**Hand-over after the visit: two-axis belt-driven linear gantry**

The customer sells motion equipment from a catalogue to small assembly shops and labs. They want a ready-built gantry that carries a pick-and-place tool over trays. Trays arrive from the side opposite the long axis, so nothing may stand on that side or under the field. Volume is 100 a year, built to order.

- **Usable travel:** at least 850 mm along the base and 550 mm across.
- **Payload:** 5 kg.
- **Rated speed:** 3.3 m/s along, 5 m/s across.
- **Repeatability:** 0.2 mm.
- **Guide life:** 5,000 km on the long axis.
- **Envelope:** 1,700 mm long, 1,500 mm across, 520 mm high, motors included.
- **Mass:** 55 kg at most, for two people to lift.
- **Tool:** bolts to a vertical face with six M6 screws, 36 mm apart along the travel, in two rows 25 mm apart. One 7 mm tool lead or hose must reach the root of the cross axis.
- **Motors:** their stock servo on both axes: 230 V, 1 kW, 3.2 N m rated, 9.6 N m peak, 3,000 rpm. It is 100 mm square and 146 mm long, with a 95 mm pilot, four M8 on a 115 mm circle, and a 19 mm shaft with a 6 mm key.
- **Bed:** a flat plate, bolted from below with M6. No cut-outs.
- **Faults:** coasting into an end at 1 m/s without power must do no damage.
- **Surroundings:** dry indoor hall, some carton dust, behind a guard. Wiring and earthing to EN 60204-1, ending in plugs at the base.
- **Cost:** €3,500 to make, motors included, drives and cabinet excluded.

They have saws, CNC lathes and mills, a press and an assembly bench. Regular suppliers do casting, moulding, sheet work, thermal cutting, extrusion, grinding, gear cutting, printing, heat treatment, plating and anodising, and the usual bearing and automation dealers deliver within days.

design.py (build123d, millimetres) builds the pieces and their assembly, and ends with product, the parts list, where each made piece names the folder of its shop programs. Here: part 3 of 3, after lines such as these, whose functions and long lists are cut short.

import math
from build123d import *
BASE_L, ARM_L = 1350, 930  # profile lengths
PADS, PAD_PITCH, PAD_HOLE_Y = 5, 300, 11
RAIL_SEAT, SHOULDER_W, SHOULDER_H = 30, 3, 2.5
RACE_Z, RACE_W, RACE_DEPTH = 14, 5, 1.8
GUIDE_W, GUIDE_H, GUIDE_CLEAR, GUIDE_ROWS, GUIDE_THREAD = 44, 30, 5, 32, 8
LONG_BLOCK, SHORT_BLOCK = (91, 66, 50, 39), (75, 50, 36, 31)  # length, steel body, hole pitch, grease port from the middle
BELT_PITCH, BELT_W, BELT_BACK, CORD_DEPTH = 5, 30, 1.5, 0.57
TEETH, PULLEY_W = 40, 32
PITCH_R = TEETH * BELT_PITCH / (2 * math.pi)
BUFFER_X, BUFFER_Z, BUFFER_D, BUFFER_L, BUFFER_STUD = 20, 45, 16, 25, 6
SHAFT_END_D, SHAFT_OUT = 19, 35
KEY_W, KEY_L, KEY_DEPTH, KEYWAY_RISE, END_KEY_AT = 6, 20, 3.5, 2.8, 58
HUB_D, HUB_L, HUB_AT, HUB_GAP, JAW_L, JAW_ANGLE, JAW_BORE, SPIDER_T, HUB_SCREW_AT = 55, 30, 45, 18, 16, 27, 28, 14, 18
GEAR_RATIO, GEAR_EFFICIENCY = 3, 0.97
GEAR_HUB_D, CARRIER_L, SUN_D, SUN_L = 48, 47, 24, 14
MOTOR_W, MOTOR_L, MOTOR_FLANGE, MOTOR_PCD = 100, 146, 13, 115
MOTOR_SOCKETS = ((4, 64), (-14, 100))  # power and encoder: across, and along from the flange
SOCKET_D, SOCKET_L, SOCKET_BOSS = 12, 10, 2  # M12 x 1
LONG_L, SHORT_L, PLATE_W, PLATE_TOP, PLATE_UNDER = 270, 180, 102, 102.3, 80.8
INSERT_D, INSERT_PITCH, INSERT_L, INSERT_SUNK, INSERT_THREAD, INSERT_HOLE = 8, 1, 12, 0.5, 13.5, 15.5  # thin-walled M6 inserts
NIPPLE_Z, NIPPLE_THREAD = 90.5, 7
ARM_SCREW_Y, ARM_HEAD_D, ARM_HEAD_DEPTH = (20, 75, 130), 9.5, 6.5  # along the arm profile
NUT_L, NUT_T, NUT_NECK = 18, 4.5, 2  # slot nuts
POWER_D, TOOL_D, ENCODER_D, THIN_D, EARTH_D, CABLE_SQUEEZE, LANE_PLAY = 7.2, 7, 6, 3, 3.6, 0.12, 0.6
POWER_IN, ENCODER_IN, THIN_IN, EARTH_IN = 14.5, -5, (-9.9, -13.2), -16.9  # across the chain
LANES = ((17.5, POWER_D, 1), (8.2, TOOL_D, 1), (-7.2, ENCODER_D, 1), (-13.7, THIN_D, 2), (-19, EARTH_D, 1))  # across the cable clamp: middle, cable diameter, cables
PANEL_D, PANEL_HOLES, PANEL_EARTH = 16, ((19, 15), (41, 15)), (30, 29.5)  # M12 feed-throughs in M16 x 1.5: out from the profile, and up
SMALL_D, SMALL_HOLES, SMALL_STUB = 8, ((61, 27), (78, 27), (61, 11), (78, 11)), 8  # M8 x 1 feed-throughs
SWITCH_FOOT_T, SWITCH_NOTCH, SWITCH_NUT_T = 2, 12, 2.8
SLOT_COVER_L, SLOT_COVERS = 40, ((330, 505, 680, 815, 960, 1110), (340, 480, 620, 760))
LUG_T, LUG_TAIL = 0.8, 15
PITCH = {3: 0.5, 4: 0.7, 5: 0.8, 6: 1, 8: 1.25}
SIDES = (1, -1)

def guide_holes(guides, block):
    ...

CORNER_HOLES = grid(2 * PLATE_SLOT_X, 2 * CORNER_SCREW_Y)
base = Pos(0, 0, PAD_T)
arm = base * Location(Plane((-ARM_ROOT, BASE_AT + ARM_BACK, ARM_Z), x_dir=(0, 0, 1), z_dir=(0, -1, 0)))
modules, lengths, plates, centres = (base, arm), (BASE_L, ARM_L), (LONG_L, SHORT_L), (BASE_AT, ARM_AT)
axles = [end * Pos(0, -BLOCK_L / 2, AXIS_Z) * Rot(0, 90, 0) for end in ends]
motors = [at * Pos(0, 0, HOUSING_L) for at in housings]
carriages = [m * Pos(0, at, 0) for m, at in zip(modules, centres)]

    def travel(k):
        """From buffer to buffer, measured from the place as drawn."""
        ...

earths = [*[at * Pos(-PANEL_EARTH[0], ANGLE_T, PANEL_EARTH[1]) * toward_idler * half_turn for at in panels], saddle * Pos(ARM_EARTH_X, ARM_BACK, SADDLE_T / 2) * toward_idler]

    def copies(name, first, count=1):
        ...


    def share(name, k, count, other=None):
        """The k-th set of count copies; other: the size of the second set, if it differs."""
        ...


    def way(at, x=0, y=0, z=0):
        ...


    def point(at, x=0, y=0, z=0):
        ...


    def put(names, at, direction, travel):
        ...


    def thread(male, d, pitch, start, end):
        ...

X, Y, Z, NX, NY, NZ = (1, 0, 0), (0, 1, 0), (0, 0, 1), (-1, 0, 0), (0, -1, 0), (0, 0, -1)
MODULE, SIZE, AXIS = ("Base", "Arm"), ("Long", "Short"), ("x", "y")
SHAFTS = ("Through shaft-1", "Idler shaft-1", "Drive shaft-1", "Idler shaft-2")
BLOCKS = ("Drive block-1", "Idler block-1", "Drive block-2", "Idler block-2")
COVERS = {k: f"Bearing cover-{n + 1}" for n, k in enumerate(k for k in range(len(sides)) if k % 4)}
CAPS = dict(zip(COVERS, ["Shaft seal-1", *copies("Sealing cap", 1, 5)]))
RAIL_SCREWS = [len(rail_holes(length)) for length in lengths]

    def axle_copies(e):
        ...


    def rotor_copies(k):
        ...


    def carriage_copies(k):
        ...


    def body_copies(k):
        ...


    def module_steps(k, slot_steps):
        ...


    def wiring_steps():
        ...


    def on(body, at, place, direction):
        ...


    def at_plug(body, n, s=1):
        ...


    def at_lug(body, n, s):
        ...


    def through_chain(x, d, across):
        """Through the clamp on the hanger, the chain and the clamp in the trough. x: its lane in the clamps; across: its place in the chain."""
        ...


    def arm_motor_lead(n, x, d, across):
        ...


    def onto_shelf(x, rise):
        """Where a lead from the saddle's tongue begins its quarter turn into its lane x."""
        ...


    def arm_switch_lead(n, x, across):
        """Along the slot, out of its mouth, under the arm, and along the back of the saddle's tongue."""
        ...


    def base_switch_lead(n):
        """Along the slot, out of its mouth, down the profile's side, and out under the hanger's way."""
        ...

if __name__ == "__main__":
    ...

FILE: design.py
    # Supply, from the cabinet, which holds the drives, their 16 A mains breakers and a 0.5 A fuse for the 24 V:
    #   230 V AC, 5 A rated and 15 A peak for 3 s, from each servo drive, whose overload trip guards the lead: power socket, pin plug,
    #     screened chain cable 4 G 1 mm2 (13 A for good), plug, motor. The screen is bonded all round in each plug, and each live side has sleeves
    #   5 V, 0.2 A, from each servo drive: encoder socket, plug, screened chain cable 3 x 2 x 0.14 mm2, plug, encoder and thermal protector
    #   24 V, 0.1 A, from the PLC: four switch sockets, plug, 3 x 0.14 mm2, normally closed switch; the one at the drive end is also home
    #   earth: each power cable's core to its motor. The cabinet's own 2.5 mm2 earth wire ends in the lug on the base socket bracket, and another
    #     runs from the arm socket bracket through the chain to the saddle. The toothed slot nuts cut through the anodising of both profiles.
    # The motors have no brake. The robot works behind a guard; its switch and the emergency stop brake both drives, then cut their torque.
    # The controller's limits lie 5 inside the switches, and it ramps down toward them.
    POWER_X, _, ENCODER_X, THIN_X, EARTH_X = (lane[0] for lane in LANES)
    cables = [
        {"d": POWER_D, "finish": "orange rubber", "through": [at_plug("base", 0), on("base", base, (115, 36, 46), (-1, 0.3, 0)), at_plug("base", 4, -1)]},
        {"d": ENCODER_D, "finish": "green rubber", "through": [at_plug("base", 1), on("base", base, (140, 46, 50), (-1, 0.2, -0.2)), at_plug("base", 5, -1)]},
        {"d": POWER_D, "finish": "orange rubber", "through": arm_motor_lead(2, POWER_X, POWER_D, POWER_IN)},
        {"d": ENCODER_D, "finish": "green rubber", "through": arm_motor_lead(3, ENCODER_X, ENCODER_D, ENCODER_IN)},
        *[{"d": THIN_D, "finish": "black rubber", "through": base_switch_lead(n)} for n in (0, 1)],
        *[{"d": THIN_D, "finish": "black rubber", "through": arm_switch_lead(n, THIN_X + s * THIN_D / 2, across)} for n, s, across in zip((2, 3), SIDES, THIN_IN)],
        {"d": EARTH_D, "finish": "yellow rubber", "through": [at_lug("arm", 2, 1), on("arm", earths[2], (LUG_TAIL + 19, -3, 13), (0.8, 0, 0.6)), onto_shelf(EARTH_X, 2 * EARTH_D),
                                                             *through_chain(EARTH_X, EARTH_D, EARTH_IN), on("base", earths[1], (LUG_TAIL + 13, 5, 56), NZ),
                                                             on("base", earths[1], (LUG_TAIL + 14, 4, 17), NZ), at_lug("base", 1, -1)]},
    ]

    CLEAR_ANODISED, BLACK_ANODISED, BRIGHT = "aluminium", "black anodised", "aluminium"
    LONG_GUIDE = "ball linear guide size 20, rail and long heavy-load block, C 29.6 kN and roll 380 N m a block over 100 km"
    SHORT_GUIDE = "ball linear guide size 20, rail and standard block, C 23.4 kN and roll 300 N m over 100 km"
    GEARBOX = "planetary gearbox 3:1 for building in, size 60, greased, keyed bores 19, 28 N m rated, 45 N m peak"
    MOTOR, COUPLING = "AC servo motor 230 V 1 kW, 5 A, 3.2 N m, 3000 rpm, with 17-bit encoder and thermal protector", "jaw coupling 55 x 78, bores 19"
    BELT = "timing belt HTD 5M-30, polyurethane with steel cords, fabric faced, open length"
    POWER_PLUG, ENCODER_PLUG, SWITCH_PLUG = "M12 K-coded, shielded, 630 V 16 A", "M12 A-coded, 8 poles, shielded", "M8, 3 poles, 24 V 3 A"
    MOTOR_RATED, MOTOR_PEAK, MOTOR_RPM, TOP_SPEED, PAYLOAD = 3.2, 9.6, 3000, 5000, 5  # N m, N m, rpm, the modules' limit in mm/s, kg
    GEARING = ((GEAR_RATIO, GEAR_EFFICIENCY), (1, 1))
    INSERT_THREADS = [thread(True, INSERT_D, INSERT_PITCH, (0, 0, 0), (0, 0, INSERT_L)), thread(False, 6, 1, (0, 0, 0), (0, 0, INSERT_L))]

    def made(name, material, finish):
        return {name: {"folder": name.lower().replace(" ", "_"), "material": material, "finish": finish}}

    product = {
        "name": "Two-axis belt-driven linear gantry",
        "yearly": 100,
        "pieces": {
            **made("Base profile", "aluminium 6063-T6", CLEAR_ANODISED), **made("Arm profile", "aluminium 6063-T6", CLEAR_ANODISED),
            **made("Base nut strip", "mild steel S235", "zinc steel"), **made("Arm nut strip", "mild steel S235", "zinc steel"),
            **made("Drive block", "aluminium 6063-T6", BLACK_ANODISED), **made("Idler block", "aluminium 6063-T6", BLACK_ANODISED),
            **made("Bearing cover", "aluminium 6061-T6", BRIGHT), **made("Pulley", "aluminium 6061-T6", BRIGHT),
            **made("Pulley flange", "aluminium 6061-T6", BRIGHT), **made("Spacer", "free-cutting steel 11SMnPb30", "blackened steel"),
            **made("Through shaft", "steel C45", "blackened steel"), **made("Drive shaft", "steel C45", "blackened steel"), **made("Idler shaft", "steel C45", "blackened steel"),
            **made("Coupling housing", "aluminium 6061-T6", CLEAR_ANODISED),
            **made("Long carriage", "aluminium 6063-T6", BLACK_ANODISED), **made("Short carriage", "aluminium 6063-T6", BLACK_ANODISED),
            **made("Long riser", "aluminium 6061-T6", BRIGHT), **made("Short riser", "aluminium 6061-T6", BRIGHT),
            **made("Tensioner", "aluminium 6061-T6", BLACK_ANODISED), **made("Belt clamp", "aluminium 6061-T6", BRIGHT),
            **made("Saddle", "aluminium 6061-T6", CLEAR_ANODISED), **made("Mounting pad", "aluminium 5052-H32", BRIGHT), **made("Stop plate", "mild steel S235", "zinc steel"),
            **made("Cable trough", "aluminium 5052-H32", BRIGHT), **made("Cable hanger", "aluminium 5052-H32", BRIGHT), **made("Cable clamp", "acetal (POM)", "black plastic"),

            **made("Base socket bracket", "aluminium 6063-T6", BRIGHT), **made("Arm socket bracket", "aluminium 6063-T6", BRIGHT),
            "Base rail": {"bought": LONG_GUIDE, "material": "steel", "finish": "steel", "grams": 3220},
            "Arm rail": {"bought": SHORT_GUIDE, "material": "steel", "finish": "steel", "grams": 2210},
            **{name: {"bought": kind, "material": "steel", "finish": "steel", "grams": grams,
                      "threads": [thread(False, 5, 0.8, (x, y, GUIDE_H), (x, y, GUIDE_H - GUIDE_THREAD)) for x, y in guide_holes((0,), size)]}
               for name, kind, size, grams in (("Guide block", LONG_GUIDE, LONG_BLOCK, 450), ("Short guide block", SHORT_GUIDE, SHORT_BLOCK, 350))},
            "Rail plug": {"bought": "rail hole plug C5", "material": "acetal (POM)", "finish": "green plastic", "grams": 0.2},
            "Base belt": {"bought": BELT, "material": "TPU", "finish": "#77706a rubber", "grams": 415},
            "Arm belt": {"bought": BELT, "material": "TPU", "finish": "#77706a rubber", "grams": 305},
            **{name: {"bought": "BEARING 6004 2RS C3", "material": "steel", "finish": "steel"} for name in ("Bearing inner ring", "Bearing outer ring")},
            "Circlip": {"bought": "circlip DIN 471 20 x 1.2", "material": "spring steel", "finish": "blackened steel", "grams": 1.3, "flexible": True},
            "Retaining ring": {"bought": "circlip DIN 472 42 x 1.75", "material": "spring steel", "finish": "blackened steel", "grams": 5.4, "flexible": True},
            "Sealing cap": {"bought": "sealing cap 35 x 6 NBR", "material": "rubber NBR", "finish": "black rubber", "grams": 6},
            "Shaft seal": {"bought": "radial shaft seal 19 x 35 x 6 NBR", "material": "rubber NBR", "finish": "black rubber", "grams": 6},
            "Buffer": {"bought": "polyurethane buffer 16 x 25, 92 Shore A, with M5 stud", "material": "TPU", "finish": "black rubber", "grams": 9,
                       "threads": [thread(True, 5, 0.8, (0, 0, 0), (0, 0, -BUFFER_STUD))]},
            **{name: {"bought": "parallel key DIN 6885 A 6 x 6 x 20", "material": "steel C45", "finish": "steel", "grams": 5} for name in ("Pulley key", "Coupling key")},
            "Coupling hub": {"bought": COUPLING + ": hub", "material": "aluminium", "finish": "aluminium", "grams": 190,
                             "threads": [thread(False, 5, 0.8, (0, HUB_D / 2, HUB_SCREW_AT), (0, SHAFT_END_D / 2 + KEYWAY_RISE, HUB_SCREW_AT))]},
            "Gearbox case": {"bought": GEARBOX, "material": "steel", "finish": "blackened steel", "grams": 500},
            **{name: {"bought": GEARBOX, "material": "steel", "finish": "steel", "grams": grams,
                      "threads": [thread(False, 5, 0.8, (0, GEAR_HUB_D / 2, HUB_SCREW_AT), (0, SHAFT_END_D / 2 + KEYWAY_RISE, HUB_SCREW_AT))]}
               for name, grams in (("Gearbox output", 330), ("Gearbox input", 170))},
            "Coupling spider": {"bought": COUPLING + ": spider 98 Shore A", "material": "TPU", "finish": "red plastic", "grams": 18},
            "Motor case": {"bought": MOTOR, "finish": "#1e1e1f paint", "material": "aluminium", "grams": 3100,
                           "threads": [thread(True, SOCKET_D, 1, (x, MOTOR_W / 2 + SOCKET_BOSS, z), (x, MOTOR_W / 2 + SOCKET_L, z)) for x, z in MOTOR_SOCKETS]},
            "Motor rotor": {"bought": MOTOR, "finish": "steel", "material": "steel", "grams": 900},
            "Thread insert": {"bought": "thin-walled thread insert M6 in M8 x 1, 12 long", "material": "steel", "finish": "blackened steel", "grams": 2, "threads": INSERT_THREADS},
            "Locking insert": {"bought": "screw-locking thin-walled thread insert M6 in M8 x 1, 12 long", "material": "steel", "finish": "zinc steel", "grams": 2, "threads": INSERT_THREADS},
            "Grease nipple": {"bought": "grease nipple DIN 3405 A M6", "material": "brass", "finish": "brass", "grams": 2, "threads": [thread(True, 6, 1, (0, 0, 0), (0, 0, 1 - NIPPLE_THREAD))]},
            "Grease tube": {"bought": "brass tube 2 x 0.25, cut to 20", "material": "brass", "finish": "brass", "grams": 0.2},
            "Magnet": {"bought": "neodymium bar magnet 60 x 5 x 3, poles on its broad faces", "material": "steel", "finish": "nickel", "grams": 7},
            **{name: {"bought": f"slot nut size 8, {wide} wide, M6", "material": "steel", "finish": "zinc steel", "grams": grams, "threads": [thread(False, 6, 1, (0, 0, NUT_NECK), (0, 0, -NUT_T))]}
               for name, wide, grams in (("Carriage nut", 12, 8), ("Hanger nut", 16, 11))},
            "Pad nut": {"bought": "double slot nut size 8, M5 and M6, 40 long", "material": "steel", "finish": "zinc steel", "grams": 25,
                        "threads": [thread(False, d, PITCH[d], (0, y, NUT_NECK), (0, y, -NUT_T)) for d, y in ((5, -PAD_HOLE_Y), (6, PAD_HOLE_Y))]},
            **{name: {"bought": "slot nut size 6, M5, toothed for earthing", "material": "steel", "finish": "zinc steel", "grams": 6, "threads": [thread(False, 5, 0.8, (0, 0, NUT_NECK), (0, 0, -NUT_T))]}
               for name in ("Arm nut", "Side nut")},
            "Limit switch": {"bought": "drop-in Hall proximity sensor for T-slots, 24 V 0.1 A, PNP, normally closed", "material": "PA6", "finish": "black plastic", "grams": 5},
            "Switch nut": {"bought": "quarter-turn slot nut size 6, M3", "material": "steel", "finish": "zinc steel", "grams": 1.5, "threads": [thread(False, 3, 0.5, (0, 0, NUT_NECK), (0, 0, -SWITCH_NUT_T))]},
            "Switch screw": {"bought": "ISO4026 M3x5"},
            "Slot cover": {"bought": "slot cover strip size 6, cut to 40", "material": "TPE", "finish": "grey rubber", "grams": 0.6},
            "Lead clip": {"bought": "P-clip 6.4, for M4", "material": "PA6", "finish": "black plastic", "grams": 0.6},
            "Cable chain": {"bought": "cable chain 12 x 38, radius 55, 37 links that open, with dividers and end links", "material": "PA6", "finish": "black plastic", "grams": 240},
            **{name: {"bought": kind, "material": "PA6", "finish": "black plastic", "grams": grams, "threads": [thread(False, d, 1, (0, 0, 0), (0, 0, SMALL_STUB + 1))]}
               for name, kind, d, grams in (("Power plug", "angled plug with sleeves, " + POWER_PLUG, SOCKET_D, 25),
                                            ("Encoder plug", "angled plug " + ENCODER_PLUG, SOCKET_D, 25), ("Straight encoder plug", "straight plug " + ENCODER_PLUG, SOCKET_D, 22),
                                            ("Switch plug", "straight plug " + SWITCH_PLUG, SMALL_D, 6))},
            **{name: {"bought": kind + " plug with pins, " + POWER_PLUG, "material": "PA6", "finish": "black plastic", "grams": grams, "threads": [thread(True, SOCKET_D, 1, (0, 0, 0), (0, 0, -SMALL_STUB))]}
               for name, kind, grams in (("Power pin plug", "angled", 25), ("Straight power plug", "straight", 22))},
            **{name: {"bought": "panel connector, feed-through, " + kind, "material": "brass", "finish": "nickel", "grams": 28,
                      "threads": [thread(True, PANEL_D, 1.5, (0, 0, 0), (0, 0, -SOCKET_L)), thread(male, SOCKET_D, 1, (0, 0, -SOCKET_L), (0, 0, end - SOCKET_L))]}
               for name, kind, male, end in (("Power socket", "pins in and sleeves out, " + POWER_PLUG, False, SMALL_STUB + 1), ("Encoder socket", ENCODER_PLUG, True, -SMALL_STUB))},
            "Switch socket": {"bought": "panel connector, feed-through, " + SWITCH_PLUG, "material": "brass", "finish": "nickel", "grams": 10,
                              "threads": [thread(True, SMALL_D, 1, (0, 0, 0), (0, 0, -2 * SMALL_STUB))]},
            "Earth lug": {"bought": "serrated earth ring terminal M4, 2.5 mm2", "material": "copper", "finish": "tin", "grams": 1},
            "Clinch nut": {"bought": "CLINCH M4"},
            "Block dowel": {"bought": "ISO2338 6x16"},
            "Riser dowel": {"bought": "ISO2338 6x12"},
            **{name: {"bought": "ISO2338 8x16"} for name in ("Saddle dowel", "Arm dowel")},
            "Rail screw": {"bought": "ISO4762 M5x20"},
            **{name: {"bought": "ISO4762 M5x10"} for name in ("Guide screw", "Riser screw")},
            "Push screw": {"bought": "ISO4026 M4x6"},
            "Stop screw": {"bought": "ISO7380 M4x10"},
            "Gearbox screw": {"bought": "ISO10642 M4x12"},
            "Pad screw": {"bought": "ISO10642 M5x12"},
            "Block screw": {"bought": "ISO4762 M8x90", "finish": "zinc steel"},
            "Housing screw": {"bought": "ISO4762 M6x25", "finish": "blackened steel"},
            "Motor screw": {"bought": "ISO4762 M8x25", "finish": "blackened steel"},
            **{name: {"bought": "ISO4026 M5x12"} for name in ("Hub screw", "Pulley screw")},
            "Clamp screw": {"bought": "ISO10642 M3x16"},
            "Tension screw": {"bought": "ISO4762 M6x45", "finish": "blackened steel"},
            "Corner screw": {"bought": "ISO4762 M6x16", "finish": "blackened steel"},
            "Saddle screw": {"bought": "ISO4762 M6x25", "finish": "zinc steel"},
            "Arm screw": {"bought": "ISO4762 M5x20"},
            "Cable clamp screw": {"bought": "ISO4762 M4x16"},
            "Earth screw": {"bought": "ISO4762 M4x6", "finish": "zinc steel"},
            "Trough screw": {"bought": "ISO7380 M5x8"},
            "Bracket screw": {"bought": "ISO7380 M5x12"},
            "Hanger screw": {"bought": "ISO7380 M6x12"},
            **{name: {"bought": "ISO7380 M4x6"} for name in ("Chain screw", "Lead clip screw")},
        },
        "bodies": {
            "base": body_copies(0),
            "x pulley": [*axle_copies(0), "Coupling key-1", "Gearbox output-1", "Hub screw-1"],
            "x motor": rotor_copies(0),
            "x idler": axle_copies(1),
            "arm": [*carriage_copies(0), *body_copies(1), "Saddle-1", *copies("Saddle dowel", 1, 2), *copies("Arm dowel", 1, 2),
                    *[c for name in ("Carriage nut", "Corner screw", "Saddle screw") for c in copies(name, 1, 4)], *copies("Arm nut", 1, 6), *copies("Arm screw", 1, 6),
                    "Cable hanger-1", "Cable clamp-2", "Earth lug-3", "Earth screw-3", "Lead clip-1", "Lead clip screw-1", *copies("Hanger nut", 1, 2), *copies("Hanger screw", 1, 2), *share("Chain screw", 1, 2), *share("Cable clamp screw", 1, 2)],
            "y pulley": [*axle_copies(2), "Coupling key-3", "Coupling hub-1", "Hub screw-3", "Coupling spider-1", *rotor_copies(1)],
            "y idler": axle_copies(3),
            "tool carriage": carriage_copies(1),
        },
        "joins": [
            *[[c, f"{MODULE[k]} rail-1", "press"] for k in (0, 1) for c in share("Rail plug", k, *RAIL_SCREWS)],
            *[[c, f"{MODULE[k]} profile-1", "press"] for k in (0, 1) for c in share("Block dowel", k, 4)],
            *[[f"Bearing outer ring-{2 * e + 2}", BLOCKS[e], "press"] for e in range(4)],
            *[[f"Retaining ring-{e + 1}", BLOCKS[e], "snap"] for e in range(4)],
            *[[c, f"Pulley-{e + 1}", "press"] for e in range(4) for c in share("Pulley flange", e, 2)],
            *[[f"Spacer-{e + 1}", f"Pulley flange-{2 * e + 2}", "press"] for e in range(4)],
            *[[c, SHAFTS[e], "press"] for e in range(4) for c in share("Bearing inner ring", e, 2)],
            *[[c, SHAFTS[e], "snap"] for e in range(4) for c in share("Circlip", e, 2)],
            *[pair for k in COVERS for pair in ([COVERS[k], BLOCKS[k // 2], "press"], [CAPS[k], COVERS[k], "press"])],
            *[[c, f"{SIZE[k]} riser-1", "press"] for k in (0, 1) for c in share("Riser dowel", k, 2)],
            *[[f"Magnet-{k + 1}", f"{SIZE[k]} riser-1", "glue"] for k in (0, 1)],
            *[[f"Grease tube-{k + 1}", f"{SIZE[k]} carriage-1", "glue"] for k in (0, 1)],
            *[[c, "Saddle-1", "press"] for c in copies("Saddle dowel", 1, 2)],
            *[[c, "Arm profile-1", "press"] for c in copies("Arm dowel", 1, 2)],
            *[[c, "Cable trough-1", "press"] for c in copies("Clinch nut", 1, 4)],
            *[[c, f"{MODULE[k]} profile-1", "snap"] for k in (0, 1) for c in share("Slot cover", k, *map(len, SLOT_COVERS))],
        ],
        "joints": [joint for k, (on, moves) in enumerate((("base", "arm"), ("arm", "tool carriage"))) for joint in (
            {"name": AXIS[k], "type": "slide", "on": on, "moves": moves, "at": point(carriages[k], z=RAIL_SEAT + RACE_Z), "axis": way(modules[k], *Y), "range": travel(k)},
            {"name": f"{AXIS[k]} pulley", "type": "hinge", "on": on, "moves": f"{AXIS[k]} pulley", "at": point(axles[2 * k]), "axis": way(modules[k], *NX)},
            {"name": f"{AXIS[k]} idler", "type": "hinge", "on": on, "moves": f"{AXIS[k]} idler", "at": point(axles[2 * k + 1]), "axis": way(modules[k], *NX)})]
        + [{"name": "x motor", "type": "hinge", "on": "base", "moves": "x motor", "at": point(motors[0]), "axis": way(base, *NX)}],
        "stops": [{"joint": AXIS[k], "at": travel(k)[n], "between": [f"Buffer-{4 * k + 2 * n + 1}", f"Stop plate-{2 * k + n + 1}"]} for k in (0, 1) for n in (0, 1)],
        # the pulley drives the slide, through a belt that is clamped to the carriage at both ends and travels with it
        "couples": [couple for k in (0, 1) for couple in (
            {"follows": f"{AXIS[k]} pulley", "drive": AXIS[k], "ratio": 360 / (TEETH * BELT_PITCH), "between": [f"Pulley-{2 * k + 1}", f"Belt clamp-{2 * k + 1}"], "belt": f"{MODULE[k]} belt-1"},
            {"follows": f"{AXIS[k]} idler", "drive": f"{AXIS[k]} pulley", "ratio": 1, "between": [f"Pulley-{2 * k + 2}", f"Pulley-{2 * k + 1}"], "belt": f"{MODULE[k]} belt-1"})]
        + [{"follows": "x motor", "drive": "x pulley", "ratio": GEAR_RATIO, "between": ["Gearbox input-1", "Gearbox output-1"], "unit": True}],
        "drives": [{"joint": AXIS[k], "by": [f"Motor case-{k + 1}", f"Motor rotor-{k + 1}"], "rated": int(1000 * MOTOR_RATED * ratio * kept / PITCH_R),
                    "peak": int(1000 * MOTOR_PEAK * ratio * kept / PITCH_R), "speed": min(int(MOTOR_RPM / 60 / ratio * TEETH * BELT_PITCH), TOP_SPEED), "brake": False}
                   for k, (ratio, kept) in enumerate(GEARING)],
        "tools": [{"on": "Short carriage-1", "at": point(carriages[1], z=PLATE_TOP), "payload_kg": PAYLOAD}],
        # the cable chain rolls on its hinged links between the trough and the hanger
        "slings": [["Cable chain-1", "base", "arm"]],
        "cables": cables,
        # set screws, inserts and all screws on the carriages and the saddle go in with medium thread locker; the base's belt is tensioned to 1,000 N, the arm's to 300 N
        "order": [
            *module_steps(0, [*[put(f"Side nut-{n}", base, NY, BASE_L if n > 2 else 100) for n in (7, 6, 5, 4, 3, 1, 2)], *[put(share("Pad nut", n, 2), base, NY, BASE_L) for n in range(PADS)[::-1]]]),
            put(copies("Mounting pad", 1, PADS), base, NZ, 10), put(copies("Pad screw", 1, 2 * PADS), base, NZ, 15),
            *[put(f"Carriage nut-{n + 1}", base, Y if y > 0 else NY, 40) for n, (x, y) in enumerate(CORNER_HOLES)],
            {"group": "arm", "steps": [
                *module_steps(1, [*[put([f"Arm nut-{n + 1}", f"Arm nut-{n + 4}"], arm, NY, ARM_SCREW_Y[n] + 20) for n in (2, 1, 0)], *[put(f"Hanger nut-{n}", arm, NY, 60) for n in (2, 1)]]),
                {"group": "saddle", "steps": [{"put": ["Saddle-1"]}, put(copies("Saddle dowel", 1, 2), base, NZ, 20)]},
                put("@saddle", base, NZ, 20), put(copies("Arm screw", 1, 6), base, NZ, 30)]},
            put("@arm", base, Z, 30), put(copies("Corner screw", 1, 4), base, Z, 30), put(copies("Saddle screw", 1, 4), base, Z, 35),
            *wiring_steps(),
        ],
        "show": [{"move": {"x": -440, "y": 335}, "seconds": 1.3}, {"move": {"y": -250}, "seconds": 1}, {"move": {"x": 280}, "seconds": 1.5},
                 {"move": {"y": 335}, "seconds": 1}, {"move": {"x": 0, "y": 0}, "seconds": 1.2}],
        "stands": False,
        "mounted": ["Base profile-1"],
        "spec": {"grams": 44000, "volts": 230, "watts": 2000},
    }
